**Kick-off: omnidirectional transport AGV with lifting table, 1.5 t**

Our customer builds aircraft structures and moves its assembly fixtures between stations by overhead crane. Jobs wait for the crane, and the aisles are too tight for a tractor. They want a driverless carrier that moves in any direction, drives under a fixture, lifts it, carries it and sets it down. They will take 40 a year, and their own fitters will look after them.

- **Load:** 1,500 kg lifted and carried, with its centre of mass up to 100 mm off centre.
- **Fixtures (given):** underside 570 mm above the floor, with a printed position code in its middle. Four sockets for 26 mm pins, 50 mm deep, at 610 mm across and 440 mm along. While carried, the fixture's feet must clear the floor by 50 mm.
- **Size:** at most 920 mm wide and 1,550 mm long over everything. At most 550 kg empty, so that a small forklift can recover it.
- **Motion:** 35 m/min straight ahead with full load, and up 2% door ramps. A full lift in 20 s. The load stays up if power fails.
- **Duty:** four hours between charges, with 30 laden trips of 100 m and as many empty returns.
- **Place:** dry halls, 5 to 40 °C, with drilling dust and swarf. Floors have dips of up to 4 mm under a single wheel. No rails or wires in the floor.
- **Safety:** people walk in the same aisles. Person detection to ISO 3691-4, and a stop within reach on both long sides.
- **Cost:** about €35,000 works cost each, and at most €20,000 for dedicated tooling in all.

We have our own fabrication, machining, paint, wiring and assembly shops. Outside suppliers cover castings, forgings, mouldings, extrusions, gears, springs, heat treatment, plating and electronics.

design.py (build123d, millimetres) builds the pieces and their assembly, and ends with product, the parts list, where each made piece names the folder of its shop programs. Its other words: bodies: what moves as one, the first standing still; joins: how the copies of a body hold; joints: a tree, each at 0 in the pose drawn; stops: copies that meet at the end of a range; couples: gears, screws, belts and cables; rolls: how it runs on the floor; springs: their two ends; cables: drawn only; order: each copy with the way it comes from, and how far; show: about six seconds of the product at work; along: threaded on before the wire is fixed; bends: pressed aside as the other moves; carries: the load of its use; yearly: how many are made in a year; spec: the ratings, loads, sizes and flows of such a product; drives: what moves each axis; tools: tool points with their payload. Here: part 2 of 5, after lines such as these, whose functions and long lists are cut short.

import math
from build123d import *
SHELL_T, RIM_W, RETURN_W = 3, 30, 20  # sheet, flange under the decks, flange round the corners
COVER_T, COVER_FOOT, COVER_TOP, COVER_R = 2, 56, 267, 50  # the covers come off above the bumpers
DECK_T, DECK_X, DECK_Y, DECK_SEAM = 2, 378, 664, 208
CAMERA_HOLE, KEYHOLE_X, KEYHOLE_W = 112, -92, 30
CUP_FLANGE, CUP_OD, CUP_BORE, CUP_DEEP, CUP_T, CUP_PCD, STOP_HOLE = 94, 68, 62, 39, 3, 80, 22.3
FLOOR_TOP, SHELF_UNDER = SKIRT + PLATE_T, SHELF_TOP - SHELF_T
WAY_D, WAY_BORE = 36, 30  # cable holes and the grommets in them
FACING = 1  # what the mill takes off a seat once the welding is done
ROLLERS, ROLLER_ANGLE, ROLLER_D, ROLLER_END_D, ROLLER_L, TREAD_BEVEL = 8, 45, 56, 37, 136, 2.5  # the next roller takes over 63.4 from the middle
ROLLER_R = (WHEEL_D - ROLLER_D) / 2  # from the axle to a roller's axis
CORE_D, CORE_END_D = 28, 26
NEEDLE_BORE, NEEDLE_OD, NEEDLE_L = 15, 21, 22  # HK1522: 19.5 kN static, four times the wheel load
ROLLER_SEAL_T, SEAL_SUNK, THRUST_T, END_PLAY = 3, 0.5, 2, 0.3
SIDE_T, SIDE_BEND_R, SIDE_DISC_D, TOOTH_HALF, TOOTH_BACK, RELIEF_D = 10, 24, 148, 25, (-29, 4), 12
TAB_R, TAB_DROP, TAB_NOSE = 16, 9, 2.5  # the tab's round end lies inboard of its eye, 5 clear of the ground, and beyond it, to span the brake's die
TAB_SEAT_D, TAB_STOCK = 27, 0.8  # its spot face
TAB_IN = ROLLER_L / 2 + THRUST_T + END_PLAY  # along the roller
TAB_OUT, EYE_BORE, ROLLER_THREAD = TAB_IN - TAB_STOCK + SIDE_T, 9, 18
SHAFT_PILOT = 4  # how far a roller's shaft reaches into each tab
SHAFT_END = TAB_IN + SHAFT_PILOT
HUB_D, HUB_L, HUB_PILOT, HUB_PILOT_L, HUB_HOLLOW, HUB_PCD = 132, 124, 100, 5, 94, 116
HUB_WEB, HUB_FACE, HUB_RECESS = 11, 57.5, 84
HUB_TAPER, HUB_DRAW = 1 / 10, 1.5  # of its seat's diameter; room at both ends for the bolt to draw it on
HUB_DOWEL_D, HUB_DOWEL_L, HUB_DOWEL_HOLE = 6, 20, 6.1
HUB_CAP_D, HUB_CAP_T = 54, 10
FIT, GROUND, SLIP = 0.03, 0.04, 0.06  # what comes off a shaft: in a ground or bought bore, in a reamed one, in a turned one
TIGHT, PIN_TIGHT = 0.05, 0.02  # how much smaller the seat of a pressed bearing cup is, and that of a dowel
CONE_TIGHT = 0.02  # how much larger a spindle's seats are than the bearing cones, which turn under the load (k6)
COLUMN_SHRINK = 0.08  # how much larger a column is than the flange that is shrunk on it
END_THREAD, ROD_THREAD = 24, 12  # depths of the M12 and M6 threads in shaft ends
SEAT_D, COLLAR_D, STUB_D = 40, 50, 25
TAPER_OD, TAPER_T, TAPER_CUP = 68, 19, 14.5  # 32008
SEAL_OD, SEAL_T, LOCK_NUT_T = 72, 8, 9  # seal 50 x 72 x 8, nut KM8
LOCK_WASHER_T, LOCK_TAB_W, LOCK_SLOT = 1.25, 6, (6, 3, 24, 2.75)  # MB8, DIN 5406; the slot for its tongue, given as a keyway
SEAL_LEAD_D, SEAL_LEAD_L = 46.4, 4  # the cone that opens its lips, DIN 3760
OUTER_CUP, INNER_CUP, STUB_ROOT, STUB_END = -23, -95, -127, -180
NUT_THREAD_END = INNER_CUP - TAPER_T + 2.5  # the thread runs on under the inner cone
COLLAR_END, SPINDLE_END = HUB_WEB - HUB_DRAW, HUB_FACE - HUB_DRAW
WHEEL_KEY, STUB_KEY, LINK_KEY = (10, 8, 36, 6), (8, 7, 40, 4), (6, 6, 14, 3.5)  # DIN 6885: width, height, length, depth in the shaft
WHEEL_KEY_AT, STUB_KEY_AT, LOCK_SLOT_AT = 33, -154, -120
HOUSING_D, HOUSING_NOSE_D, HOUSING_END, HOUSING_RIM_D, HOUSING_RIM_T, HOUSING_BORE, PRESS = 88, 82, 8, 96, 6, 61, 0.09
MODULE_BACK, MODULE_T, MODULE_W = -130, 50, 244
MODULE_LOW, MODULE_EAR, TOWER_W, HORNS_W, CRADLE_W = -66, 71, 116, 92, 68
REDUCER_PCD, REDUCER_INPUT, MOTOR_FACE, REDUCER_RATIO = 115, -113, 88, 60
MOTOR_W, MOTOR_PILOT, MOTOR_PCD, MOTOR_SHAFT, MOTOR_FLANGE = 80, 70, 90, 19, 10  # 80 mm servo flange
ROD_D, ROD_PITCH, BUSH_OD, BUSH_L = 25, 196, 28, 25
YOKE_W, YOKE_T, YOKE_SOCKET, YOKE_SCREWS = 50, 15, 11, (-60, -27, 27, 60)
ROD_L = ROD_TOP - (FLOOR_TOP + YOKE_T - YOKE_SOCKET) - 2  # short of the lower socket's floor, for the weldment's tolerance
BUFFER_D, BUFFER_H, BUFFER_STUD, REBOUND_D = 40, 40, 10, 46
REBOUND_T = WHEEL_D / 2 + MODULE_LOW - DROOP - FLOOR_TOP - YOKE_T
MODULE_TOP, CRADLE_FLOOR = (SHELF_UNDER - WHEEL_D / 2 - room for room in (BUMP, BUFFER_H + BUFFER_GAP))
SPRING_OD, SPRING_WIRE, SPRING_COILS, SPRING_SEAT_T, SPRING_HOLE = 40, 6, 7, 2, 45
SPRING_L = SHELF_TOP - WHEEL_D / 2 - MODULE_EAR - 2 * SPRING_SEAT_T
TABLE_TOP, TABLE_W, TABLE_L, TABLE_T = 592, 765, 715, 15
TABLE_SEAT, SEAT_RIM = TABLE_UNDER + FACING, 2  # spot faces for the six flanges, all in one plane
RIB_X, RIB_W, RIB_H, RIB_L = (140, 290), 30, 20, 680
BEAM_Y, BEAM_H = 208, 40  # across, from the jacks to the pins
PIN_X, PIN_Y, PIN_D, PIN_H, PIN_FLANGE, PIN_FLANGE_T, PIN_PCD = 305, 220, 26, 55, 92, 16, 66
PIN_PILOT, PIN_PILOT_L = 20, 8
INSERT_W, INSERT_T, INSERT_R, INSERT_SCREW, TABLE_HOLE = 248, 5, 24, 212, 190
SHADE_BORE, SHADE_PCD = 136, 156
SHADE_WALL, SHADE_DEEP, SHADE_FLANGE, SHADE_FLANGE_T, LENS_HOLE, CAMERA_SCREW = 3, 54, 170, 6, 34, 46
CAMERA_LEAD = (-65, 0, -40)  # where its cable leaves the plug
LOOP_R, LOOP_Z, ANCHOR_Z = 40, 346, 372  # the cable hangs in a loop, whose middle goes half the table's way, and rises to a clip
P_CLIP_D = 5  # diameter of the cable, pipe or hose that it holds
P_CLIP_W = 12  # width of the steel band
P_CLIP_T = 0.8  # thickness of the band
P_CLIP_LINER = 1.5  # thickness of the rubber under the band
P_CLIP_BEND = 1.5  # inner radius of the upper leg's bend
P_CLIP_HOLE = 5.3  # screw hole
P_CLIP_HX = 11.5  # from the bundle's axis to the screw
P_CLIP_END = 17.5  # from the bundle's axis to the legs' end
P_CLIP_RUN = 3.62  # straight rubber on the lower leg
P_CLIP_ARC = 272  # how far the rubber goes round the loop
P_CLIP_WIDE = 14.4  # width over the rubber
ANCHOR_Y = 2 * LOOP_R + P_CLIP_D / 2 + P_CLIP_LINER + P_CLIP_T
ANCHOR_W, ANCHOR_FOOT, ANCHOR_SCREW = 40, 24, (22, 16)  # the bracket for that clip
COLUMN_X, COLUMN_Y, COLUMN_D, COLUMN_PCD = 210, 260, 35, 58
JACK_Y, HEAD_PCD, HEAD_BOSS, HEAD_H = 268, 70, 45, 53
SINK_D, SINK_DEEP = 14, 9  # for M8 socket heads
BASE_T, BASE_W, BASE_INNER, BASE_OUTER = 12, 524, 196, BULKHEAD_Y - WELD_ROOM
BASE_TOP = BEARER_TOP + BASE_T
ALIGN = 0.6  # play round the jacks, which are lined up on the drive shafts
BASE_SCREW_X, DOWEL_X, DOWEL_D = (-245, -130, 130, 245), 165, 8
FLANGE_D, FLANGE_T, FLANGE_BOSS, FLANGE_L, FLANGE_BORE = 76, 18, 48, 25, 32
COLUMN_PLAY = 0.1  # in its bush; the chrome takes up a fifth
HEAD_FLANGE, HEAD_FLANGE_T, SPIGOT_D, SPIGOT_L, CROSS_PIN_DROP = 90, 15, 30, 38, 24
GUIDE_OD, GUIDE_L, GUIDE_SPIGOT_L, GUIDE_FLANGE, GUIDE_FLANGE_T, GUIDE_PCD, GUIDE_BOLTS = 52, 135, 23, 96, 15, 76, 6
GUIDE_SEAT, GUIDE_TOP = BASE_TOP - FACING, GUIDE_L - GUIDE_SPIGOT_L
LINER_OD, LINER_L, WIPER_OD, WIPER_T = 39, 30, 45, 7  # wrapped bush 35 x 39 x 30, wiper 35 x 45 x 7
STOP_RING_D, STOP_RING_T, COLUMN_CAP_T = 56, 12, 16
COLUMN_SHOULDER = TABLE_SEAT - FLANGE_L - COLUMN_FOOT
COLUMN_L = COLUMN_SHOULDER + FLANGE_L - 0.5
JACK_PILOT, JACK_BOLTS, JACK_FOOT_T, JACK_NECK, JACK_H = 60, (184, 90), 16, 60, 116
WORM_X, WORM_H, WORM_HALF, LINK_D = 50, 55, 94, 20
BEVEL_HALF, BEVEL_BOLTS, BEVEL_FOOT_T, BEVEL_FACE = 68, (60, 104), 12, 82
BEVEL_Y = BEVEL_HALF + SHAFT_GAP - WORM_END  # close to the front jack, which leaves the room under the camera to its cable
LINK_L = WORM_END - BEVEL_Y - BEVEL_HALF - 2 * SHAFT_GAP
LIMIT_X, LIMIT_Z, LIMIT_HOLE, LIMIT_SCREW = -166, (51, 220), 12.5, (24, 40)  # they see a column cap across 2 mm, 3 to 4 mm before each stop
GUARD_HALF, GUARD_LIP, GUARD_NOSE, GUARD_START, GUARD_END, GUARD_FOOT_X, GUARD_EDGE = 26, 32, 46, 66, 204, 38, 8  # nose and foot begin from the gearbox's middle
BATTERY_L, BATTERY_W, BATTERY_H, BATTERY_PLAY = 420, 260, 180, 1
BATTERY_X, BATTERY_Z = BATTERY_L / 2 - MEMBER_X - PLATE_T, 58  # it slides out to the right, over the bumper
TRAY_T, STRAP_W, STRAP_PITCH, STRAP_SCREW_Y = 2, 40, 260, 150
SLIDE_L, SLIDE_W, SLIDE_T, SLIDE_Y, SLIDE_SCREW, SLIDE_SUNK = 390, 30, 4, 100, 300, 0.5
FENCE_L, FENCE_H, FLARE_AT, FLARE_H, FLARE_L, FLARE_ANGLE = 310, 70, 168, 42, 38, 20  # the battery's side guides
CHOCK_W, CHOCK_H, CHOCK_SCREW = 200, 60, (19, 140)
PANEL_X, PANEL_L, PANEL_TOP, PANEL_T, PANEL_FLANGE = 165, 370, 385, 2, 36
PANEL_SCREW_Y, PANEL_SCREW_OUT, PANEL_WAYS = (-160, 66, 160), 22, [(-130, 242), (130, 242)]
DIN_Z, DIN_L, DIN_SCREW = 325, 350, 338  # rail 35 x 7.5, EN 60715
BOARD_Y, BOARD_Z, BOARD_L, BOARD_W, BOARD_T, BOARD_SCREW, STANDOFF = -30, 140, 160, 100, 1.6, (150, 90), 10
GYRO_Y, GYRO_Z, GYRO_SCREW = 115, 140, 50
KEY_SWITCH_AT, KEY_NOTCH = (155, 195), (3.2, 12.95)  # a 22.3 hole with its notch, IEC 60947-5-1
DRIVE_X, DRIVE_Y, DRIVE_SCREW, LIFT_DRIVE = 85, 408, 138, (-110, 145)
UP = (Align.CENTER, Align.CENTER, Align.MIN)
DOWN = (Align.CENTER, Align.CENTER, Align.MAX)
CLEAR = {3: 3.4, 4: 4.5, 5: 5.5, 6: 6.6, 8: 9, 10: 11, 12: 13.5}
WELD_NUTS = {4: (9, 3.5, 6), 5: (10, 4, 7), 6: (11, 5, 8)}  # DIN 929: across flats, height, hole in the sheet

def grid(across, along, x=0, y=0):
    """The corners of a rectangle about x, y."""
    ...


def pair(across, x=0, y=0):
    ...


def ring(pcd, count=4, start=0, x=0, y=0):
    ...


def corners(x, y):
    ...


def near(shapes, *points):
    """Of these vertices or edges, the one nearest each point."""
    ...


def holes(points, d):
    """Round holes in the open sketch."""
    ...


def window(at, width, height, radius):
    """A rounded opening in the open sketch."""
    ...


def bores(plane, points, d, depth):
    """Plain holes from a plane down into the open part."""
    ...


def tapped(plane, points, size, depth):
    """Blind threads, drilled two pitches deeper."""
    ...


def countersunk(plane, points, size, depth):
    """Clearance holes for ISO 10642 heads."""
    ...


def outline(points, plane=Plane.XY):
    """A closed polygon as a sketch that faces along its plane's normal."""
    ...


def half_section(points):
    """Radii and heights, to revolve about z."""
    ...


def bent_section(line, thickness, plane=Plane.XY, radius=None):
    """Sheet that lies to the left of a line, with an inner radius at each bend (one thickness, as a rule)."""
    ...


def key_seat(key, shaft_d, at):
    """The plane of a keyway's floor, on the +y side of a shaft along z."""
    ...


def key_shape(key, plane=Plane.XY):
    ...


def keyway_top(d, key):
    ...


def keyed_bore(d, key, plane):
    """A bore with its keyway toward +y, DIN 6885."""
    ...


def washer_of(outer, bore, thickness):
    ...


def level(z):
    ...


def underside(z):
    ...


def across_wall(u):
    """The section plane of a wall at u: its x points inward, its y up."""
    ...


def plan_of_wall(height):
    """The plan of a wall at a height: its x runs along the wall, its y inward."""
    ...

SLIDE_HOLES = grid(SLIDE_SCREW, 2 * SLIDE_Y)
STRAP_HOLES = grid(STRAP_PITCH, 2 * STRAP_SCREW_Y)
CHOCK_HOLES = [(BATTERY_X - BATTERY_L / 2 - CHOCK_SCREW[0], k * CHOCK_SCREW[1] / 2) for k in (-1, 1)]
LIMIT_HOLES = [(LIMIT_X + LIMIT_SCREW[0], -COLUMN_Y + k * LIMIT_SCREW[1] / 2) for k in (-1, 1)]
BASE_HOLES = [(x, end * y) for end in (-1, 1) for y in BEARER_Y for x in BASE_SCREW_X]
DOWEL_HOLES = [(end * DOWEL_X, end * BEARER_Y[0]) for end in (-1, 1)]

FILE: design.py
# ================================================================ Mecanum wheel, about its axle z
def barrel(crown_d, end_d, bevel=0):
    """Half a roller's section: an arc that keeps the wheel's outline round. A bevel runs from it down to the core's end."""
    half, end = ROLLER_L / 2 - bevel, ROLLER_L / 2
    shoulder = [(end_d / 2, half), (CORE_END_D / 2 + 1, end), (0, end)] if bevel else [(end_d / 2, end), (0, end)]
    with BuildSketch(Plane.XZ) as sketch:
        with BuildLine():
            ThreePointArc((end_d / 2, -half), (crown_d / 2, 0), (end_d / 2, half))
            Polyline(*shoulder, *[(r, -z) for r, z in shoulder[::-1]])
        make_face()
    return sketch.sketch


def make_roller_core():
    """Steel, to back the drawn cups, and slim, to leave room for the tread."""
    with BuildPart() as core:
        revolve(barrel(CORE_D, CORE_END_D), Axis.Z)
        Cylinder((NEEDLE_OD - TIGHT) / 2, ROLLER_L, mode=Mode.SUBTRACT)
        chamfer([e for e in core.edges().filter_by(GeomType.CIRCLE) if e.radius < NEEDLE_OD / 2], 0.3)
    return core.part


def make_roller_tyre():
    """Cross-linked polyurethane rubber of 92 Shore A, 14 thick at the crown, cured on the blasted and primed core."""
    with BuildPart() as tyre:
        revolve(barrel(ROLLER_D, ROLLER_END_D, TREAD_BEVEL), Axis.Z)
        revolve(barrel(CORE_D, CORE_END_D), Axis.Z, mode=Mode.SUBTRACT)
    return tyre.part


def make_roller_shaft():
    """Needles and seals run straight on it. Each end lies in a tab's cradle, which carries the wheel load; a screw draws the tab against it."""
    with BuildPart() as shaft:
        Cylinder((NEEDLE_BORE - GROUND) / 2, 2 * SHAFT_END)
        chamfer(shaft.edges().filter_by(GeomType.CIRCLE), 0.5)
        for end in (level(SHAFT_END), underside(-SHAFT_END)):
            tapped(end, [(0, 0)], 8, ROLLER_THREAD)
    return shaft.part


def tab_seat(along=TAB_IN, hand=1):
    """A side plate's plane across the first roller's axis, so far from the roller's middle; it faces the roller, and its x points outward."""
    turn = math.radians(hand * ROLLER_ANGLE)
    return Plane((along * math.sin(turn), ROLLER_R, along * math.cos(turn) - HUB_L / 2), x_dir=(0, 1, 0), z_dir=(-math.sin(turn), 0, -math.cos(turn)))


def tab_facing(width, plane=Plane.XY):
    """The spot face and the shaft's cradle run out at the rim, where the roller slides in."""
    with BuildSketch(plane) as sketch:
        with Locations((TAB_R / 2, 0)):
            SlotCenterToCenter(TAB_R, width)
    return sketch.sketch


def roller_tab():
    """Bent off a tooth toward the wheel's middle, square to the roller's axis."""
    nose = tab_seat(TAB_IN - TAB_STOCK).location * Pos(-TAB_DROP, TAB_NOSE)
    x, _, z = nose.position
    knee = x + z / math.tan(math.radians(ROLLER_ANGLE))
    with BuildPart() as tab:
        extrude(bent_section([(TOOTH_HALF, 0), (knee, 0), (x, z)], SIDE_T, Plane.XZ.offset(TAB_DROP - ROLLER_R), SIDE_BEND_R), TAB_R, both=True)
        with Locations(nose):
            Cylinder(TAB_R, SIDE_T, 180, align=(Align.CENTER, Align.MIN, Align.MAX))
    return tab.part


def bent_plate(hand):
    """Of cold-forming plate."""
    root, middle = SIDE_DISC_D / 2 - 14, ROLLER_R - TAB_DROP
    tooth = outline([(TOOTH_BACK[0], root), (TOOTH_HALF, root), (TOOTH_HALF, middle + TAB_R), (TOOTH_BACK[1], middle + TAB_R)])
    tab = roller_tab()
    with BuildPart() as plate:
        with BuildSketch() as blank:
            Circle(SIDE_DISC_D / 2)
            with PolarLocations(0, ROLLERS):
                add(tooth)
            fillet(near(blank.vertices(), *ring(SIDE_DISC_D, ROLLERS, 107)), 4)
            with PolarLocations(0, ROLLERS):
                holes([(TOOTH_HALF, middle - TAB_R - RELIEF_D / 2)], RELIEF_D)
            holes([(0, 0)], HUB_PILOT + 0.3)
            holes(pair(HUB_PCD), HUB_DOWEL_HOLE)
            holes(ring(HUB_PCD, ROLLERS, 180 / ROLLERS), CLEAR[8])
        extrude(amount=SIDE_T)
        with PolarLocations(0, ROLLERS):
            add(tab)
        if hand < 0:
            mirror(about=Plane.YZ, mode=Mode.REPLACE)
    return plate.part


def side_plate(hand):
    """Spot faces, cradles and eyes are machined after bending, from the two dowel holes. A cradle is a half bore, 15 H8, that opens toward the floor."""
    bent = bent_plate(hand)
    with BuildPart() as plate:
        add(bent)
        for k in range(ROLLERS):
            seat = Plane(Rot(0, 0, 360 * k / ROLLERS) * tab_seat(hand=hand).location)
            extrude(tab_facing(TAB_SEAT_D, seat), THRUST_T, mode=Mode.SUBTRACT)
            extrude(tab_facing(NEEDLE_BORE, seat), -SHAFT_PILOT, mode=Mode.SUBTRACT)
            bores(seat, [(0, 0)], EYE_BORE, SIDE_T)
    return plate.part


def make_right_hand_plate():
    return side_plate(1)


def make_left_hand_plate():
    return side_plate(-1)


def taper_at(z):
    """The radius of the wheel's seat, a keyed taper of 1:10."""
    return (SEAT_D - HUB_TAPER * (z - HUB_WEB)) / 2


def make_wheel_hub():
    """Hollow on its inner side, where the bearing housing reaches in. It slides on by hand, and its bolt draws it 0.4 up the taper with 40 kN,
    which holds 500 N m without the key; a puller takes it by the outer M8 threads."""
    end = HUB_L / 2 + HUB_PILOT_L
    with BuildPart() as hub:
        Cylinder(HUB_D / 2, HUB_L)
        Cylinder(HUB_PILOT / 2, 2 * end)
        bores(underside(-end), [(0, 0)], HUB_HOLLOW, end + HUB_WEB)
        bores(level(end), [(0, 0)], HUB_RECESS, end - HUB_FACE)
        with Locations((0, 0, HUB_WEB)):
            Cone(taper_at(HUB_WEB), taper_at(HUB_FACE), HUB_FACE - HUB_WEB, align=UP, mode=Mode.SUBTRACT)
        rims = hub.edges().filter_by(GeomType.CIRCLE)
        chamfer([e for e in rims if abs(e.arc_center.Z) > end - 0.1 or e.radius > HUB_D / 2 - 0.1 or e.radius < SEAT_D / 2 + 0.1], 0.8)
        with BuildSketch(level(HUB_WEB)):
            Rectangle(WHEEL_KEY[0], keyway_top(SEAT_D, WHEEL_KEY), align=(Align.CENTER, Align.MIN))
        extrude(amount=HUB_FACE - HUB_WEB, mode=Mode.SUBTRACT)
        for face in (level(HUB_L / 2), underside(-HUB_L / 2)):
            tapped(face, ring(HUB_PCD, ROLLERS, 180 / ROLLERS), 8, 18)
            bores(face, pair(HUB_PCD), HUB_DOWEL_D - PIN_TIGHT, HUB_DOWEL_L - SIDE_T + 2)
    return hub.part


def make_hub_cap():
    return washer_of(HUB_CAP_D, CLEAR[12], HUB_CAP_T)


# ================================================================ wheel module
def spindle_turning(relieved=True):
    """Thread and waist lie under the size of the two bearing seats, so that the outer cone slides over them."""
    collar, stub, seat = OUTER_CUP + TAPER_T, (STUB_D - FIT) / 2, (SEAT_D + CONE_TIGHT) / 2
    thread, waist = SEAT_D / 2, (SEAT_D - SLIP) / 2
    shank = [(thread, STUB_ROOT + 1), (thread, NUT_THREAD_END), (seat, NUT_THREAD_END), (seat, INNER_CUP), (waist, INNER_CUP), (waist, OUTER_CUP), (seat, OUTER_CUP)]
    with BuildPart() as turning:
        revolve(half_section([(0, STUB_END), (stub - 1, STUB_END), (stub, STUB_END + 1), (stub, STUB_ROOT), (thread - 1, STUB_ROOT), *(shank if relieved else [(seat, STUB_ROOT + 1)]),
                              (seat, collar), (SEAL_LEAD_D / 2, collar), (COLLAR_D / 2, collar + SEAL_LEAD_L), (COLLAR_D / 2, COLLAR_END), (taper_at(COLLAR_END), COLLAR_END),
                              (taper_at(SPINDLE_END - 1), SPINDLE_END - 1), (taper_at(SPINDLE_END) - 1, SPINDLE_END), (0, SPINDLE_END)]), Axis.Z)
    return turning.part


def make_spindle():
    """The thread for the KM8 nut, M40 x 1.5, lies at the inner end of the bearing seat; it is slotted for the tab washer's tongue."""
    with BuildPart() as spindle:
        add(spindle_turning())
        tapped(level(SPINDLE_END), [(0, 0)], 12, END_THREAD)
        for key, d, at in ((WHEEL_KEY, SEAT_D, WHEEL_KEY_AT), (STUB_KEY, STUB_D, STUB_KEY_AT), (LOCK_SLOT, SEAT_D, LOCK_SLOT_AT)):
            extrude(key_shape(key, key_seat(key, d, at)), key[1], mode=Mode.SUBTRACT)
    return spindle.part


def make_bearing_housing():
    """Pressed into the module plate up to its rim; the reducer's pilot enters its inner end, the seal its outer."""
    rim, tight, free, face = MODULE_BACK + HOUSING_RIM_T, (HOUSING_D + PRESS) / 2, HOUSING_NOSE_D / 2, MODULE_BACK + MODULE_T
    mouth, cup, middle = SEAL_OD / 2, (TAPER_OD - TIGHT) / 2, HOUSING_BORE / 2
    outside = [(HOUSING_RIM_D / 2 - 0.5, MODULE_BACK), (HOUSING_RIM_D / 2, MODULE_BACK + 0.5), (HOUSING_RIM_D / 2, rim), (tight, rim), (tight, face),
               (free, face + 12), (free, HOUSING_END - 1), (free - 1, HOUSING_END)]
    inside = [(mouth + 0.4, HOUSING_END), (mouth, HOUSING_END - 1), (mouth, HOUSING_END - SEAL_T), (cup + 0.5, HOUSING_END - SEAL_T), (cup, HOUSING_END - SEAL_T - 1),
              (cup, OUTER_CUP), (middle, OUTER_CUP), (middle, INNER_CUP), (cup, INNER_CUP), (cup, MODULE_BACK + 11), (cup + 0.5, MODULE_BACK + 10),
              (mouth, MODULE_BACK + 10), (mouth, MODULE_BACK + 0.5), (mouth + 0.5, MODULE_BACK)]
    with BuildPart() as housing:
        revolve(half_section(outside + inside), Axis.Z)
    return housing.part

def module_outline():
    """The ears slide on the rods. The buffer bears in the tower's cradle, and the horns beside it end the travel."""
    half = [(MODULE_W / 2, MODULE_LOW), (MODULE_W / 2, MODULE_EAR), (TOWER_W / 2, MODULE_EAR), (HORNS_W / 2, MODULE_TOP), (CRADLE_W / 2, MODULE_TOP), (CRADLE_W / 2, CRADLE_FLOOR)]
    with BuildSketch() as face:
        add(outline(half + [(-x, y) for x, y in half[::-1]]))
        fillet(near(face.vertices(), *pair(TOWER_W, y=MODULE_EAR), *pair(CRADLE_W, y=CRADLE_FLOOR)), 12)
    return face.sketch


def make_module_plate():
    """The wheel's side is at z = MODULE_T."""
    with BuildPart() as plate:
        with BuildSketch():
            add(module_outline())
            holes([(0, 0)], HOUSING_D)
            holes(ring(REDUCER_PCD, 4, 45), CLEAR[8])
        extrude(amount=MODULE_T)
        bores(underside(0), [(0, 0)], HOUSING_RIM_D + 1, HOUSING_RIM_T)
        chamfer([e for e in plate.edges().filter_by(GeomType.CIRCLE) if abs(e.radius - HOUSING_D / 2) < 0.01 and e.arc_center.Z < MODULE_T / 2], 0.5)
        bores(level(MODULE_T), ring(REDUCER_PCD, 4, 45), SINK_D, SINK_DEEP)
        bores(plan_of_wall(MODULE_EAR), pair(ROD_PITCH, y=-MODULE_T / 2), BUSH_OD, MODULE_EAR - MODULE_LOW)
        chamfer([e for e in plate.edges().filter_by(GeomType.CIRCLE) if abs(e.radius - BUSH_OD / 2) < 0.01], 0.8)
    return plate.part


def make_guide_rod():
    with BuildPart() as rod:
        Cylinder((ROD_D - GROUND) / 2, ROD_L, align=DOWN)
        chamfer(rod.edges().filter_by(GeomType.CIRCLE), 1)
        tapped(Plane.XY, [(0, 0)], 6, ROD_THREAD)
    return rod.part


def make_rod_keeper():
    """A yoke on the floor and one on the shelf: their bored sockets set the rods' pitch, their screw holes take up the weldment's error."""
    with BuildPart() as keeper:
        Box(MODULE_W, YOKE_W, YOKE_T, align=DOWN)
        bores(Plane.XY, pair(ROD_PITCH), ROD_D, YOKE_SOCKET)
        chamfer(keeper.edges().filter_by(GeomType.CIRCLE).group_by(Axis.Z)[-1], 0.5)
        bores(Plane.XY, pair(ROD_PITCH), CLEAR[6], YOKE_T)
        bores(Plane.XY, [(x, 0) for x in (0, *YOKE_SCREWS)], CLEAR[8], YOKE_T)
    return keeper.part


def make_spring():
    return washer_of(SPRING_OD, SPRING_OD - 2 * SPRING_WIRE, SPRING_L)


def make_spring_seat():
    return washer_of(SPRING_OD + 2, ROD_D + 1, SPRING_SEAT_T)


def make_rebound_ring():
    return washer_of(REBOUND_D, ROD_D + 1, REBOUND_T)


# ================================================================ table
TABLE_SCREWS = [p for x, y in corners(COLUMN_X, COLUMN_Y) for p in ring(COLUMN_PCD, x=x, y=y)] + [p for y in (-JACK_Y, JACK_Y) for p in ring(HEAD_PCD, y=y)]
PIN_SCREWS = [p for x, y in corners(PIN_X, PIN_Y) for p in ring(PIN_PCD, x=x, y=y)]


TABLE_SEATS = [(corners(COLUMN_X, COLUMN_Y), FLANGE_D + 2 * SEAT_RIM), ([(0, -JACK_Y), (0, JACK_Y)], HEAD_FLANGE + 2 * SEAT_RIM)]


def table_plate():
    with BuildPart() as table:
        with BuildSketch():
            RectangleRounded(TABLE_W, TABLE_L, 2)
            window((0, 0), INSERT_W + 2, INSERT_W + 2, INSERT_R + 1)
            holes(TABLE_SCREWS, CLEAR[8])
            holes(corners(PIN_X, PIN_Y), PIN_PILOT)
            holes(PIN_SCREWS, 6)
        extrude(amount=-TABLE_T)
    return table.part


def make_table():
    """The flanges find their places in the play of their screws, which are tightened last, from above, with the table lowered."""
    with BuildPart() as table:
        add(table_plate())
        bores(Plane.XY, TABLE_SCREWS, SINK_D, SINK_DEEP)
        for points, d in TABLE_SEATS:
            bores(underside(-TABLE_T), points, d, FACING)
    return table.part


def make_insert_seat():
    """A frame in the table's opening, welded flush with the underside"""
    with BuildPart() as seat:
        with BuildSketch():
            RectangleRounded(INSERT_W + 1.6, INSERT_W + 1.6, INSERT_R + 0.8)
            window((0, 0), TABLE_HOLE, TABLE_HOLE, 30)
            holes(grid(INSERT_SCREW, INSERT_SCREW), 5)
        extrude(amount=TABLE_T - INSERT_T)
    return seat.part


def make_table_rib():
    with BuildPart() as rib:
        Box(RIB_W, RIB_L, RIB_H, align=DOWN)
    return rib.part


def make_table_beam():
    """Keeps the table from drooping at the pins and wrenching the columns. It is notched over the inner ribs"""
    end = RIB_X[1] - RIB_W / 2 - 0.3
    half = [(end, 0), (end, -RIB_H), (RIB_X[0] + RIB_W, -BEAM_H)]
    with BuildPart() as beam:
        with BuildSketch():
            add(outline(half + [(-x, z) for x, z in half[::-1]]))
            with Locations(*pair(2 * RIB_X[0])):
                Rectangle(RIB_W + 0.6, 2 * RIB_H + 0.6, mode=Mode.SUBTRACT)
        extrude(amount=TABLE_T / 2, both=True)
    return beam.part


def make_locating_pin():
    pin, flange, pilot = PIN_D / 2, PIN_FLANGE / 2, (PIN_PILOT - SLIP) / 2
    with BuildPart() as locator:
        revolve(half_section([(0, -PIN_PILOT_L), (pilot - 1, -PIN_PILOT_L), (pilot, 1 - PIN_PILOT_L), (pilot, 0), (flange, 0), (flange, PIN_FLANGE_T - 2),
                              (flange - 2, PIN_FLANGE_T), (pin, PIN_FLANGE_T), (pin, PIN_H - 5), (pin - 5, PIN_H), (0, PIN_H)]), Axis.Z)
        fillet([e for e in locator.edges().filter_by(GeomType.CIRCLE) if abs(e.radius - pin) < 0.01 and e.arc_center.Z < PIN_FLANGE_T + 1], 2)
        countersunk(level(PIN_FLANGE_T), ring(PIN_PCD), 6, PIN_FLANGE_T)
    return locator.part


def make_table_insert():
    with BuildPart() as insert:
        with BuildSketch():
            RectangleRounded(INSERT_W, INSERT_W, INSERT_R)
            holes([(0, 0)], SHADE_BORE + 2 * SHADE_WALL + 0.8)
        extrude(amount=-INSERT_T)
        countersunk(Plane.XY, grid(INSERT_SCREW, INSERT_SCREW), 5, INSERT_T)
        countersunk(Plane.XY, ring(SHADE_PCD, 4, 45), 4, INSERT_T)
    return insert.part


def make_camera_shade():
    """A black cup under the insert; the camera looks up through its floor."""
    floor = -SHADE_DEEP - SHADE_WALL
    with BuildPart() as shade:
        Cylinder(SHADE_BORE / 2 + SHADE_WALL, -floor, align=DOWN)
        with Locations((0, 0, -INSERT_T)):
            Cylinder(SHADE_FLANGE / 2, SHADE_FLANGE_T, align=DOWN)
        bores(Plane.XY, [(0, 0)], SHADE_BORE, SHADE_DEEP)
        chamfer(shade.edges().group_by(Axis.Z)[-1] + shade.edges().group_by(Axis.Z)[0], 0.5)
        bores(level(-SHADE_DEEP), [(0, 0)], LENS_HOLE, SHADE_WALL)
        bores(level(-SHADE_DEEP), grid(CAMERA_SCREW, CAMERA_SCREW), CLEAR[4], SHADE_WALL)
        bores(level(-INSERT_T), ring(SHADE_PCD, 4, 45), 4, SHADE_FLANGE_T)
    return shade.part


# ================================================================ lift
GUIDE_SCREWS = [p for x, y in corners(COLUMN_X, COLUMN_Y) for p in ring(GUIDE_PCD, GUIDE_BOLTS, 0, x, y)]
JACK_SCREWS = [p for y in (-JACK_Y, JACK_Y) for p in grid(*JACK_BOLTS, y=y)]
BEVEL_SCREWS = grid(*BEVEL_BOLTS, WORM_X, BEVEL_Y)
GUARD_REACH = {end: GUARD_END - end * BEVEL_Y for end in (-1, 1)}  # from the gearbox to the front jack and to the rear one
GUARD_HOLES = {end: [(GUARD_FOOT_X, GUARD_START + GUARD_EDGE), (GUARD_FOOT_X, reach - GUARD_EDGE)] for end, reach in GUARD_REACH.items()}
GUARD_SCREWS = [(WORM_X + end * x, BEVEL_Y + end * y) for end, points in GUARD_HOLES.items() for x, y in points]
ANCHOR_HOLES = pair(ANCHOR_SCREW[0], CAMERA_LEAD[0], ANCHOR_Y + ANCHOR_SCREW[1])


def base_plate():
    with BuildPart() as base:
        with BuildSketch():
            with GridLocations(0, BASE_OUTER + BASE_INNER, 1, 2):
                RectangleRounded(BASE_W, BASE_OUTER - BASE_INNER, 6)
            with Locations((WORM_X, 0)):
                Rectangle(BEVEL_BOLTS[0] + 30, 2 * BASE_INNER)
            with Locations((CAMERA_LEAD[0], ANCHOR_Y + ANCHOR_FOOT)):
                RectangleRounded(ANCHOR_W, 2 * ANCHOR_FOOT, 6)
            with Locations((LIFT_DRIVE[0] + 20, LIFT_DRIVE[1] + 15)):
                RectangleRounded(DRIVE_SCREW + 62, 100, 6)
            holes(corners(COLUMN_X, COLUMN_Y), GUIDE_OD)
            holes([(0, -JACK_Y), (0, JACK_Y)], JACK_PILOT + ALIGN)
            holes(BASE_HOLES, CLEAR[8])
            holes(DOWEL_HOLES, DOWEL_D + 0.3)
            holes(JACK_SCREWS, 10)
            holes(BEVEL_SCREWS + GUIDE_SCREWS, 8)
            holes(ANCHOR_HOLES, 5)
            holes(pair(DRIVE_SCREW, *LIFT_DRIVE) + GUARD_SCREWS, 4)
        extrude(amount=-BASE_T)
    return base.part


def make_lift_base():
    """One plate for both jacks, the four guides and the drive between them. The guides' seats are bored and faced in one set-up"""
    with BuildPart() as base:
        add(base_plate())
        bores(Plane.XY, corners(COLUMN_X, COLUMN_Y), GUIDE_FLANGE + SEAT_RIM, FACING)
        chamfer([e for e in base.edges().filter_by(GeomType.CIRCLE) if abs(e.radius - GUIDE_OD / 2) < 0.01 and e.arc_center.Z > -BASE_T / 2], 0.5)
    return base.part


def make_guide_bush():
    """Houses two plain liners and a wiper. Six M8 keep its flange shut on the lift base to 1400 N m; the payload 100 off centre, in a sideways stop, gives 1120"""
    spigot, body, flange, bore, recess = (GUIDE_OD - SLIP) / 2, GUIDE_OD / 2, GUIDE_FLANGE / 2, LINER_OD / 2, WIPER_OD / 2
    foot, floor = -GUIDE_SPIGOT_L, GUIDE_TOP - WIPER_T
    outside = [(spigot - 1, foot), (spigot, foot + 1), (spigot, 0), (flange - 0.5, 0), (flange, 0.5), (flange, GUIDE_FLANGE_T - 0.5), (flange - 0.5, GUIDE_FLANGE_T),
               (body, GUIDE_FLANGE_T), (body, GUIDE_TOP - 0.5), (body - 0.5, GUIDE_TOP)]
    inside = [(recess + 0.5, GUIDE_TOP), (recess, GUIDE_TOP - 0.5), (recess, floor), (bore + 0.4, floor), (bore, floor - 1), (bore, foot + 1), (bore + 0.4, foot)]
    with BuildPart() as bush:
        with BuildSketch(Plane.XZ) as section:
            add(outline(outside + inside))
            fillet(near(section.vertices(), (body, GUIDE_FLANGE_T)), 4)
        revolve(axis=Axis.Z)
        bores(level(GUIDE_FLANGE_T), ring(GUIDE_PCD, GUIDE_BOLTS), CLEAR[8], GUIDE_FLANGE_T)
    return bush.part


def make_column():
    shaft, spigot = (COLUMN_D - COLUMN_PLAY) / 2, (FLANGE_BORE + COLUMN_SHRINK) / 2
    with BuildPart() as column:
        revolve(half_section([(0, 0), (shaft - 1, 0), (shaft, 1), (shaft, COLUMN_SHOULDER), (spigot, COLUMN_SHOULDER), (spigot, COLUMN_L - 0.8),
                              (spigot - 0.4, COLUMN_L), (0, COLUMN_L)]), Axis.Z)
        tapped(underside(0), [(0, 0)], 12, END_THREAD)
    return column.part


def make_column_flange():
    """Shrunk on the column down to its shoulder. The fit stays shut to 800 N m: the payload 100 off centre, in a sideways stop"""
    with BuildPart() as flange:
        Cylinder(FLANGE_D / 2, FLANGE_T, align=DOWN)
        Cylinder(FLANGE_BOSS / 2, FLANGE_L, align=DOWN)
        bores(Plane.XY, [(0, 0)], FLANGE_BORE, FLANGE_L)
        chamfer(flange.edges().group_by(Axis.Z)[0] + flange.edges().group_by(Axis.Z)[-1], 0.5)
        bores(Plane.XY, ring(COLUMN_PCD), 8, FLANGE_T)
    return flange.part


def make_column_cap():
    """Carries the upper stop ring, and is the flag for both limit switches"""
    with BuildPart() as cap:
        Cylinder(STOP_RING_D / 2, COLUMN_CAP_T, align=DOWN)
        countersunk(underside(-COLUMN_CAP_T), [(0, 0)], 12, COLUMN_CAP_T)
    return cap.part


def make_stop_ring():
    return washer_of(STOP_RING_D, COLUMN_D, STOP_RING_T)


def make_jack_head():
    """Stands on the screw's shoulder; a cross pin keeps the screw from turning."""
    with BuildPart() as head:
        Cylinder(HEAD_FLANGE / 2, HEAD_FLANGE_T, align=DOWN)
        Cylinder(HEAD_BOSS / 2, HEAD_H, align=DOWN)
        bores(Plane.XY, [(0, 0)], SPIGOT_D, HEAD_H)
        chamfer(head.edges().group_by(Axis.Z)[0] + head.edges().group_by(Axis.Z)[-1], 0.8)
        bores(Plane.XY, ring(HEAD_PCD), 8, HEAD_FLANGE_T)
        bores(Plane.YZ.offset(HEAD_BOSS / 2), [(0, -CROSS_PIN_DROP)], DOWEL_D - PIN_TIGHT, HEAD_BOSS)
    return head.part


LINK_KEY_AT = (LINK_L - LINK_KEY[2]) / 2 - 4


def make_link_shaft():
    with BuildPart() as shaft:
        Cylinder((LINK_D - GROUND) / 2, LINK_L)
        chamfer(shaft.edges().filter_by(GeomType.CIRCLE), 1)
        for at in (-LINK_KEY_AT, LINK_KEY_AT):
            extrude(key_shape(LINK_KEY, key_seat(LINK_KEY, LINK_D, at)), LINK_KEY[1], mode=Mode.SUBTRACT)
    return shaft.part


def line_guard(end):
    """Keeps fingers that come through the deck's slots from what turns between the gearbox and a jack"""
    top = WORM_H + GUARD_HALF
    hood = [(-GUARD_HALF, top - GUARD_LIP), (-GUARD_HALF, top), (GUARD_HALF, top)]
    with BuildPart() as guard:
        extrude(bent_section([*hood, (GUARD_HALF, 0), (GUARD_FOOT_X + 7, 0)], COVER_T, Plane.XZ.offset(-GUARD_START)), GUARD_REACH[end] - GUARD_START, dir=(0, 1, 0))
        extrude(bent_section([*hood, (GUARD_HALF, BEVEL_FOOT_T + 10)], COVER_T, Plane.XZ.offset(-GUARD_START)), GUARD_START - GUARD_NOSE, dir=(0, -1, 0))
        bores(level(COVER_T), GUARD_HOLES[end], CLEAR[4], COVER_T)
    return guard.part


def make_shaft_guard():
    return line_guard(1)


def make_coupling_guard():
    return line_guard(-1)


def make_cable_anchor():
    """Carries the clip at the fixed end of the camera cable's loop, and backs the loop's rising leg"""
    clip = ANCHOR_Z - BASE_TOP
    with BuildPart() as anchor:
        extrude(bent_section([(0, clip + 10), (0, 0), (ANCHOR_FOOT, 0)], SHELL_T, Plane.YZ), ANCHOR_W / 2, both=True)
        bores(level(SHELL_T), pair(ANCHOR_SCREW[0], y=ANCHOR_SCREW[1]), CLEAR[5], SHELL_T)
        bores(Plane.XZ, [(P_CLIP_HX, clip)], 5, SHELL_T)
    return anchor.part


def make_limit_bracket():
    """The switches' nuts set their gap to the column cap"""
    with BuildPart() as bracket:
        extrude(bent_section([(0, LIMIT_Z[1] + 18 - FLOOR_TOP), (0, 0), (LIMIT_SCREW[0] + 10, 0)], SHELL_T, Plane.XZ), LIMIT_SCREW[1] / 2 + 10, both=True)
        bores(Plane.YZ.offset(SHELL_T), [(0, z - FLOOR_TOP) for z in LIMIT_Z], LIMIT_HOLE, SHELL_T)
        bores(level(SHELL_T), [(x - LIMIT_X, y + COLUMN_Y) for x, y in LIMIT_HOLES], CLEAR[5], SHELL_T)
    return bracket.part


# ================================================================ battery and control gear
BOARD_HOLES = grid(*BOARD_SCREW) + [(0, k * BOARD_SCREW[1] / 2) for k in (-1, 1)]
PANEL_BOLTS = pair(DIN_SCREW, y=DIN_Z) + pair(GYRO_SCREW, GYRO_Y, GYRO_Z)


def hat_line(half, height, foot):
    """The inside of a top-hat section."""
    return [(-foot, 0), (-half, 0), (-half, height), (half, height), (half, 0), (foot, 0)]


def make_battery_tray():
    """A slideway at the height of the hatch, with a stop at its far end."""
    under, end = BATTERY_Z - SLIDE_T - FLOOR_TOP - TRAY_T, BATTERY_L / 2
    with BuildPart() as tray:
        extrude(bent_section(hat_line(BATTERY_W / 2 - TRAY_T, under, STRAP_SCREW_Y + 10), TRAY_T, Plane.YZ), end - 10, both=True)
        extrude(bent_section([(end - 10, under), (end + TRAY_T, under), (end + TRAY_T, under + 24)], TRAY_T, Plane.XZ), CHOCK_W / 2, both=True)
        bores(level(TRAY_T), STRAP_HOLES, CLEAR[5], TRAY_T)
        bores(level(under + TRAY_T), SLIDE_HOLES, 3, TRAY_T)
    return tray.part


def make_slide_strip():
    """The screws' heads lie below the face on which the battery slides."""
    with BuildPart() as strip:
        Box(SLIDE_L, SLIDE_W, SLIDE_T, align=DOWN)
        with Locations(*pair(SLIDE_SCREW)):
            CounterSinkHole(CLEAR[3] / 2, 1.12 * 3 + SLIDE_SUNK, counter_sink_angle=90)
    return strip.part


def make_battery_guide():
    """A fence along the tray, inside the straps. It flares at both ends, so that one shape serves both sides."""
    face, turn = BATTERY_W / 2 + BATTERY_PLAY, math.radians(FLARE_ANGLE)
    tip_x, tip_y = FLARE_AT + FLARE_L * math.cos(turn), face + FLARE_L * math.sin(turn)
    with BuildPart() as guide:
        extrude(bent_section([(face, FENCE_H), (face, 0), (STRAP_SCREW_Y + 10, 0)], TRAY_T, Plane.YZ), FENCE_L / 2, both=True)
        extrude(bent_section([(-tip_x, tip_y), (-FLARE_AT, face), (FLARE_AT, face), (tip_x, tip_y)], TRAY_T, level(FENCE_H)), FLARE_H, dir=(0, 0, -1))
        bores(level(TRAY_T), pair(STRAP_PITCH, y=STRAP_SCREW_Y), CLEAR[5], TRAY_T)
    return guide.part


def make_battery_strap():
    """A hoop that keeps the battery down."""
    height = BATTERY_Z + BATTERY_H + BATTERY_PLAY - FLOOR_TOP - 2 * TRAY_T
    with BuildPart() as strap:
        extrude(bent_section(hat_line(BATTERY_W / 2 + 2 * BATTERY_PLAY + TRAY_T, height, STRAP_SCREW_Y + 10), TRAY_T, Plane.YZ), STRAP_W / 2, both=True)
        bores(level(TRAY_T), [(0, -STRAP_SCREW_Y), (0, STRAP_SCREW_Y)], CLEAR[5], TRAY_T)
    return strap.part


def make_battery_chock():
    """Pushed up to the battery in its slots, and screwed to the floor."""
    with BuildPart() as chock:
        extrude(bent_section([(-CHOCK_SCREW[0] - 11, 0), (0, 0), (0, CHOCK_H)], SHELL_T, Plane.XZ), CHOCK_W / 2, both=True)
        with BuildSketch():
            with Locations(*[(-CHOCK_SCREW[0], y) for _, y in CHOCK_HOLES]):
                SlotCenterToCenter(3, CLEAR[5])
        extrude(amount=SHELL_T, mode=Mode.SUBTRACT)
    return chock.part


def make_control_panel():
    """Its face lies at z = 0, its y is the height above the ground. Foot and side flanges stand toward the door."""
    half, bend = PANEL_L / 2, FLOOR_TOP + 4 * PANEL_T
    with BuildPart() as panel:
        edge = [(half, -PANEL_FLANGE), (half, PANEL_T), (-half, PANEL_T), (-half, -PANEL_FLANGE)]
        extrude(bent_section(edge, PANEL_T, plan_of_wall(bend)), PANEL_TOP - bend, dir=(0, 1, 0))
        foot = [(-PANEL_FLANGE, FLOOR_TOP), (PANEL_T, FLOOR_TOP), (PANEL_T, bend + 1)]
        extrude(bent_section(foot, PANEL_T, across_wall(0)), half - 5 * PANEL_T, both=True)
        bores(plan_of_wall(FLOOR_TOP + PANEL_T), [(y, -PANEL_SCREW_OUT) for y in PANEL_SCREW_Y], CLEAR[5], PANEL_T)
        bores(Plane.XY, PANEL_BOLTS, CLEAR[4], PANEL_T)
        bores(Plane.XY, [(BOARD_Y + x, BOARD_Z + y) for x, y in BOARD_HOLES], CLEAR[3], PANEL_T)
        bores(Plane.XY, PANEL_WAYS, WAY_D, PANEL_T)
        bores(Plane.XY, [KEY_SWITCH_AT], STOP_HOLE, PANEL_T)
        with Locations(KEY_SWITCH_AT):
            Box(*KEY_NOTCH, PANEL_T, align=(Align.CENTER, Align.MIN, Align.MAX), mode=Mode.SUBTRACT)
    return panel.part


def make_controller_board():
    with BuildPart() as board:
        with BuildSketch():
            Rectangle(BOARD_L, BOARD_W)
            holes(BOARD_HOLES, 3.2)
        extrude(amount=BOARD_T)
    return board.part


# ================================================================ standard parts
HEADS = {"ISO4762": {3: (5.5, 3), 4: (7, 4), 5: (8.5, 5), 6: (10, 6), 8: (13, 8), 10: (16, 10)}, "ISO7380": {3: (5.7, 1.65), 4: (7.6, 2.2), 8: (14, 4.4)}, "ISO4017": {12: (18, 7.5)}}
SCREWS = {  # standard, size, length; all that have no self-locking nut go in with medium thread locker
    "Cover screw": ("ISO7380", 4, 6), "Door screw": ("ISO7380", 4, 8), "Bezel screw": ("ISO7380", 4, 10), "Side plate screw": ("ISO7380", 8, 25), "Board screw": ("ISO7380", 3, 6),
    "Scanner screw": ("ISO4762", 3, 8), "Sensor screw": ("ISO4762", 4, 8), "Gear screw": ("ISO4762", 4, 10), "Bracket screw": ("ISO4762", 5, 8),
    "Switchgear screw": ("ISO4762", 5, 10), "Deck screw": ("ISO4762", 6, 12), "Gyro screw": ("ISO4762", 4, 12), "Motor screw": ("ISO4762", 6, 20),
    "Guide screw": ("ISO4762", 8, 25), "Keeper screw": ("ISO4762", 6, 12), "Table screw": ("ISO4762", 8, 20), "Base screw": ("ISO4762", 8, 25),
    "Reducer screw": ("ISO4762", 8, 55), "Jack screw": ("ISO4762", 10, 30), "Hub bolt": ("ISO4017", 12, 30), "Roller bolt": ("ISO7380", 8, 20), "Set screw": ("ISO4026", 5, 10),
    "Rail screw": ("ISO10642", 4, 10), "Shade screw": ("ISO10642", 4, 10), "Flush screw": ("ISO10642", 5, 12), "Hinge screw": ("ISO10642", 5, 16),
    "Pin screw": ("ISO10642", 6, 25), "Column screw": ("ISO10642", 12, 30), "Tie screw": ("ISO10642", 8, 25), "Slide screw": ("ISO10642", 3, 8),
    "Strap screw": ("ISO4762", 5, 12), "Lower yoke screw": ("ISO7380", 8, 20), "Upper yoke screw": ("ISO4762", 8, 25)}


def make_screw(standard, size, length):
    with BuildPart() as screw:
        Cylinder(size / 2, length, align=DOWN)
        if standard == "ISO4026":
            top, key = 0, size / 2
        elif standard == "ISO10642":
            Cone(size / 2, 1.12 * size, 0.62 * size, align=DOWN)
            top, key = 0, 0.62 * size
        else:
            across, top = HEADS[standard][size]
            key = 0.8 * size if standard == "ISO4762" else 0.62 * size
            if standard == "ISO4017":
                with BuildSketch():
                    RegularPolygon(across / 2, 6, major_radius=False)
                extrude(amount=top)
                return screw.part
            slope = (0.3 * top, 0.9 * key / 1.4) if standard == "ISO7380" else (0.9 * top, 0.45 * across)
            revolve(half_section([(0, 0), (across / 2, 0), (across / 2, slope[0]), (slope[1], top), (0, top)]), Axis.Z)
        with BuildSketch(level(top)):
            RegularPolygon(key / 2, 6, major_radius=False)
        extrude(amount=-0.35 * size, mode=Mode.SUBTRACT)
    return screw.part


def nut_of(size, across, height):
    with BuildPart() as nut:
        with BuildSketch():
            RegularPolygon(across / 2, 6, major_radius=False)
        extrude(amount=height)
        Cylinder(size / 2, height, align=UP, mode=Mode.SUBTRACT)
    return nut.part


NUT_PILOT = 0.6


def weld_nut_of(size):
    """It stands on the back of the sheet; its pilot finds the hole."""
    across, height, hole = WELD_NUTS[size]
    with BuildPart() as nut:
        add(nut_of(size, across, height))
        add(Pos(0, 0, -NUT_PILOT) * washer_of(hole - 0.2, size, NUT_PILOT))
    return nut.part


def nylon_nut_of(size, across):
    with BuildPart() as nut:
        add(nut_of(size, across, 0.8 * size))
        add(washer_of(0.9 * across, size, size + 1))
    return nut.part


def rod_of(d, length):
    with BuildPart() as rod:
        Cylinder(d / 2, length, align=UP)
        chamfer(rod.edges().filter_by(GeomType.CIRCLE), d / 10)
    return rod.part


def key_of(key):
    with BuildPart() as bar:
        extrude(key_shape(key), key[1])
    return bar.part


def lathed(points):
    with BuildPart() as part:
        revolve(half_section(points), Axis.Z)
    return part.part


def make_needle_bearing():
    bore, cup = NEEDLE_BORE / 2, NEEDLE_OD / 2
    return lathed([(bore + 0.4, 0), (cup - 0.5, 0), (cup, 0.5), (cup, NEEDLE_L - 0.5), (cup - 0.5, NEEDLE_L), (bore + 0.4, NEEDLE_L), (bore, NEEDLE_L - 1.4), (bore, 1.4)])


def make_roller_seal():
    """One lip keeps the grease in, the other the dirt out."""
    r, out = (NEEDLE_BORE - GROUND) / 2, NEEDLE_OD / 2
    return lathed([(r + 1, 0), (out - 0.3, 0), (out, 0.3), (out, ROLLER_SEAL_T), (r + 1, ROLLER_SEAL_T), (r, ROLLER_SEAL_T - 0.5), (r + 1, ROLLER_SEAL_T / 2), (r, 0.5)])


def make_taper_cup():
    return lathed([(28.3, 0), (TAPER_OD / 2 - 1, 0), (TAPER_OD / 2, 1), (TAPER_OD / 2, TAPER_CUP), (31.9, TAPER_CUP)])


def make_taper_cone():
    """The inner ring with its caged rollers."""
    return lathed([(SEAT_D / 2, 0), (23, 0), (23, 2), (28.75, 2), (31.7, 14), (27, 15.5), (27, TAPER_T), (SEAT_D / 2 + 1, TAPER_T), (SEAT_D / 2, TAPER_T - 1)])


def make_shaft_seal():
    r, out = COLLAR_D / 2, SEAL_OD / 2
    return lathed([(r + 1.5, 0), (out - 0.8, 0), (out, 0.8), (out, SEAL_T), (out - 3, SEAL_T), (out - 3, 2.2), (r + 3, 2.2), (r + 3, SEAL_T - 0.5), (r + 1.8, SEAL_T - 0.5), (r, 5.8), (r + 1.5, 2.2)])


def make_lock_nut():
    with BuildPart() as nut:
        revolve(half_section([(SEAT_D / 2, 0), (25, 0), (29, 2.3), (29, LOCK_NUT_T), (SEAT_D / 2, LOCK_NUT_T)]), Axis.Z)
        with PolarLocations(29, 4):
            Box(5, LOCK_TAB_W, LOCK_NUT_T, align=UP, mode=Mode.SUBTRACT)
    return nut.part


def make_lock_washer():
    """Its tongue lies in the spindle's slot. Once the bearings are set, the tab that meets a slot of the nut is folded into it."""
    t, width = LOCK_WASHER_T, LOCK_TAB_W - 0.4
    leaning = extrude(half_section([(24, 0), (25.3, 0), (31, 2.7), (30.5, 2.6 + t), (25, t), (24, t)]), width / 2, both=True)
    with BuildPart() as washer:
        add(washer_of(50, SEAT_D + 0.1, t))
        with Locations((0, SEAT_D / 2)):
            Box(width, 5, t, align=UP)
        with PolarLocations(0, 12, 90 + 360 / 13, 360 * 12 / 13):
            add(leaning)
        extrude(outline([(24, 0), (25.3, 0), (26.6 + t, 1.5), (26.6 + t, 7), (26.6, 7), (26.6, 2.1), (25, t), (24, t)], Plane.YZ), width / 2, both=True)
    return washer.part


def make_buffer():
    with BuildPart() as buffer:
        Cylinder(BUFFER_D / 2, BUFFER_H, align=DOWN)
        fillet(buffer.edges().group_by(Axis.Z)[0], 2)
        Cylinder(4, BUFFER_STUD, align=UP)
    return buffer.part


def make_wiper():
    r, out = (COLUMN_D - COLUMN_PLAY) / 2, WIPER_OD / 2
    return lathed([(out - 2, 0), (out - 0.4, 0), (out, 0.4), (out, WIPER_T), (r + 2.5, WIPER_T), (r + 0.6, WIPER_T + 3), (r, WIPER_T + 3), (r + 1, WIPER_T - 2), (out - 2, WIPER_T - 2)])

# The P-clip of the camera cable
def make_p_clip_band():
    r, b = P_CLIP_D / 2 + P_CLIP_LINER + P_CLIP_T / 2, P_CLIP_BEND + P_CLIP_T / 2  # to the middle of the band: the loop, the upper leg's bend
    zl, zu = r + P_CLIP_T / 2, 1.5 * P_CLIP_T + 0.2
    fall = math.asin((zl - zu - b) / (r + b))
    xb = (r + b) * math.cos(fall)
    deg = math.degrees(fall)
    with BuildPart() as band:
        with BuildLine(Plane.XZ) as path:
            Line((P_CLIP_END, P_CLIP_T / 2), (0, P_CLIP_T / 2))
            CenterArc((0, zl), r, -90, -270 - deg)
            CenterArc((xb, zu + b), b, 180 - deg, 90 + deg)
            Line((xb, zu), (P_CLIP_END, zu))
        with BuildSketch(Plane(origin=(P_CLIP_END, 0, P_CLIP_T / 2), x_dir=(0, 1, 0), z_dir=(-1, 0, 0))):
            Rectangle(P_CLIP_W, P_CLIP_T)
        sweep(path=path.line)
        with Locations((P_CLIP_HX, 0)):
            Cylinder(P_CLIP_HOLE / 2, 10, mode=Mode.SUBTRACT)
        fillet(band.edges().filter_by(Axis.Z).group_by(Axis.X)[-1], 0.4 * P_CLIP_W)  # the legs' rounded ends
    return band.part


def make_p_clip_liner():
    r = P_CLIP_D / 2 + P_CLIP_LINER  # the band's inside
    zl = r + P_CLIP_T
    with BuildPart() as liner:
        with BuildSketch(Plane.YZ) as channel:  # a channel that grips the band's edges
            with Locations((0, (P_CLIP_T + P_CLIP_LINER - 0.8) / 2)):
                Rectangle(P_CLIP_WIDE, P_CLIP_T + P_CLIP_LINER + 0.8)
            with Locations((0, P_CLIP_T / 2)):
                Rectangle(P_CLIP_W + 0.1, P_CLIP_T + 0.1, mode=Mode.SUBTRACT)
            with Locations((0, -0.5)):
                Rectangle(P_CLIP_W - 4, 1.2, mode=Mode.SUBTRACT)
        extrude(amount=P_CLIP_RUN)
        revolve(channel.sketch, axis=Axis((0, 0, zl), (0, 1, 0)), revolution_arc=P_CLIP_ARC)
        split(bisect_by=Plane.XY)  # the screw presses the lips flat on the face below
    return liner.part


def grommet_of(panel):
    bore, hole = WAY_BORE / 2, WAY_D / 2
    return lathed([(bore, -2), (hole + 3, -2), (hole + 3, 0), (hole, 0), (hole, panel), (hole + 3, panel), (hole + 3, panel + 2), (bore, panel + 2)])


def make_deck_grommet():
    """Lines the end of the slot in which the camera's cable slides"""
    with BuildPart() as strip:
        for grow, z, height, mode in ((3, -1.5, 1.5, Mode.ADD), (0, 0, DECK_T, Mode.ADD), (3, DECK_T, 1.5, Mode.ADD), (-1.5, -1.5, DECK_T + 3, Mode.SUBTRACT)):
            with BuildSketch(level(z)):
                with Locations((KEYHOLE_X / 2, 0)):
                    SlotOverall(2 * grow - KEYHOLE_X, KEYHOLE_W + 2 * grow)
            extrude(amount=height, mode=mode)
        split(bisect_by=Plane.YZ.offset(-CAMERA_HOLE / 2), keep=Keep.BOTTOM)
    return strip.part


def make_standoff():
    with BuildPart() as standoff:
        with BuildSketch():
            RegularPolygon(5.5 / 2, 6, major_radius=False)
        extrude(amount=STANDOFF)
        Cylinder(1.5, 6, align=DOWN)
        bores(level(STANDOFF), [(0, 0)], 3, 6)
    return standoff.part


# ================================================================ bought drives
SOCKET_H, BRAKE_SOCKET = 10, (0, -20)


def sockets(plane, points, d=14):
    """Keyed sockets that stand on a plane of the open part."""
    with Locations(*[plane.location * Pos(*p) for p in points]):
        Cylinder(d / 2, SOCKET_H, align=UP)
        with Locations((0, 0, SOCKET_H)):
            Cylinder(d / 2 - 1.5, 6, align=DOWN, mode=Mode.SUBTRACT)
            with Locations((d / 2 - 1.5, 0)):
                Box(2, 2, 6, align=DOWN)


def motor_sockets(length):
    """Heights of the power socket and of the encoder's; the brake's is on the tail."""
    return length - 44, length - 12


def motor_of(length):
    """A servo motor on an 80 mm flange: stator, brake and encoder cap, one behind the other."""
    with BuildPart() as motor:
        with BuildSketch():
            RectangleRounded(MOTOR_W, MOTOR_W, 5)
            holes(ring(MOTOR_PCD, 4, 45), CLEAR[6])
        extrude(amount=MOTOR_FLANGE)
        Cylinder(MOTOR_PILOT / 2 - FIT, 3, align=DOWN)
        with BuildSketch(level(MOTOR_FLANGE)):
            Rectangle(MOTOR_W, MOTOR_W)
            Rectangle(MOTOR_W - 4, MOTOR_W - 4, 45, mode=Mode.INTERSECT)
        extrude(amount=length - 26 - MOTOR_FLANGE)
        Cylinder(MOTOR_W / 2 - 4, length, align=UP)
        fillet(motor.edges().group_by(Axis.Z)[-1], 3)
        with Locations((0, MOTOR_W / 2, length - 12)):
            Box(20, 12, 18, align=(Align.CENTER, Align.MAX, Align.CENTER))
        power, encoder = motor_sockets(length)
        sockets(Plane.ZX.offset(MOTOR_W / 2), [(power, 0)], 20)
        sockets(Plane.ZX.offset(MOTOR_W / 2), [(encoder, 0)])
        sockets(level(length), [BRAKE_SOCKET], 10)
        revolve(rotor_section(length, 0.05), Axis.Z, mode=Mode.SUBTRACT)
    return motor.part


def rotor_section(length, gap):
    """Shaft, magnets, brake disc and encoder disc."""
    steps = [(MOTOR_SHAFT / 2 - FIT, -35), (10, -3), (21, 22), (10, length - 70), (28, length - 48), (6, length - 44), (17, length - 16), (0, length - 14)]
    points = [(0, -35)]
    for (r, z), (_, top) in zip(steps, steps[1:]):
        grow = gap if r > 10 else -gap
        points += [(r + gap, z - grow * (z > -3)), (r + gap, top + grow * (top > -3))]
    return half_section(points + [(0, points[-1][1])])


def rotor_of(length):
    with BuildPart() as rotor:
        revolve(rotor_section(length, 0), Axis.Z)
        extrude(key_shape((6, 6, 25), key_seat(LINK_KEY, MOTOR_SHAFT, -20)), 6)
    return rotor.part


def motor_adaptor(plane, length):
    """The flange that takes a motor, with a recess for its pilot; the plane is the motor's face."""
    with Locations(plane):
        Box(MOTOR_W, MOTOR_W, length, align=DOWN)
    bores(plane, [(0, 0)], MOTOR_PILOT, 4)
    bores(plane, ring(MOTOR_PCD, 4, 45), 6, 14)


def pinion_section(reach, tip, gap=0):
    """Hub, shaft and bevel pinion of an input, down from the motor's face; reach: to the crossing axis."""
    return half_section([(0, -4 + gap), (18 + gap, -4 + gap), (18 + gap, -40 - gap), (10 + gap, -40 - gap), (10 + gap, 32 - reach + gap),
                         (tip + gap, 32 - reach + gap), (tip * 22 / 32 + gap, 22 - reach - gap), (0, 22 - reach - gap)])


def pinion_of(reach, tip):
    with BuildPart() as pinion:
        revolve(pinion_section(reach, tip), Axis.Z)
        extrude(keyed_bore(MOTOR_SHAFT, LINK_KEY, level(-4)), -31, mode=Mode.SUBTRACT)
    return pinion.part


REDUCER_MOTOR = Plane((0, MOTOR_FACE, REDUCER_INPUT), x_dir=(-1, 0, 0), z_dir=(0, 1, 0))


def reducer_output_section(gap=0):
    """Hollow shaft, planet carrier and bevel gear."""
    return half_section([(0, 2 + gap), (22 + gap, 2 + gap), (22 + gap, -54 + gap), (38 + gap, -54 + gap), (38 + gap, -64 - gap), (12 + gap, -64 - gap),
                         (12 + gap, REDUCER_INPUT + 30), (32, REDUCER_INPUT + 30), (32, REDUCER_INPUT + 25), (22, REDUCER_INPUT + 17.3), (0, REDUCER_INPUT + 17.3)])


def make_reducer():
    with BuildPart() as case:
        with BuildSketch():
            RectangleRounded(100, 100, 8)
            holes(ring(REDUCER_PCD, 4, 45), 8)
        extrude(amount=-16)
        Cylinder(SEAL_OD / 2 - FIT, 3, align=UP)
        Cylinder(46, -REDUCER_INPUT - 45, align=DOWN)
        with Locations((0, 0, REDUCER_INPUT)):
            Box(92, 92, 90)
        motor_adaptor(REDUCER_MOTOR, MOTOR_FACE - 46)
        with Locations((0, 0, REDUCER_INPUT)):
            Box(72, 72, 66, mode=Mode.SUBTRACT)
        revolve(reducer_output_section(0.05), Axis.Z, mode=Mode.SUBTRACT)
        bores(level(3), [(0, 0)], 44.1, 3)
        add(REDUCER_MOTOR.location * revolve(pinion_section(MOTOR_FACE, 24, 0.05), Axis.Z, mode=Mode.PRIVATE), mode=Mode.SUBTRACT)
    return case.part


def make_reducer_output():
    with BuildPart() as output:
        revolve(reducer_output_section(), Axis.Z)
        extrude(keyed_bore(STUB_D, STUB_KEY, level(2)), -54, mode=Mode.SUBTRACT)
    return output.part


BEVEL_MOTOR = Plane((-BEVEL_FACE, 0, WORM_H), x_dir=(0, 0, 1), z_dir=(-1, 0, 0))
ALONG_Y = Plane((0, 0, 0), x_dir=(-1, 0, 0), z_dir=(0, 1, 0))  # a shaft along y, its keys on top


def make_bevel_gearbox():
    with BuildPart() as case:
        with BuildSketch():
            RectangleRounded(84, BEVEL_BOLTS[1] + 20, 6)
            holes(grid(*BEVEL_BOLTS), CLEAR[8])
        extrude(amount=BEVEL_FOOT_T)
        Box(84, 84, WORM_H + 42, align=UP)
        motor_adaptor(BEVEL_MOTOR, BEVEL_FACE - 42)
        with Locations((0, 0, WORM_H)):
            Box(70, 2 * 16, 70, mode=Mode.SUBTRACT)
        bores(Plane(Pos(0, 42, WORM_H) * ALONG_Y.location), [(0, 0)], LINK_D + 0.05, 84)
        add(BEVEL_MOTOR.location * revolve(pinion_section(BEVEL_FACE, 6.4, 0.05), Axis.Z, mode=Mode.PRIVATE), mode=Mode.SUBTRACT)
    return case.part


def keyed_shaft(half):
    """A through shaft with a key at each end, in the open part."""
    Cylinder((LINK_D - FIT) / 2, 2 * half)
    for at in (10 - half, half - 10):
        extrude(key_shape(LINK_KEY, key_seat(LINK_KEY, LINK_D, at)), LINK_KEY[1])


def make_bevel_output():
    with BuildPart() as output:
        keyed_shaft(BEVEL_HALF)
        revolve(half_section([(0, 4.9), (22, 4.9), (32, 7), (32, 12), (14, 12), (14, 15.9), (0, 15.9)]), Axis.Z)
        with Locations((0, 0, -15.9)):
            Cylinder(14, 4, align=UP)
    return output.part
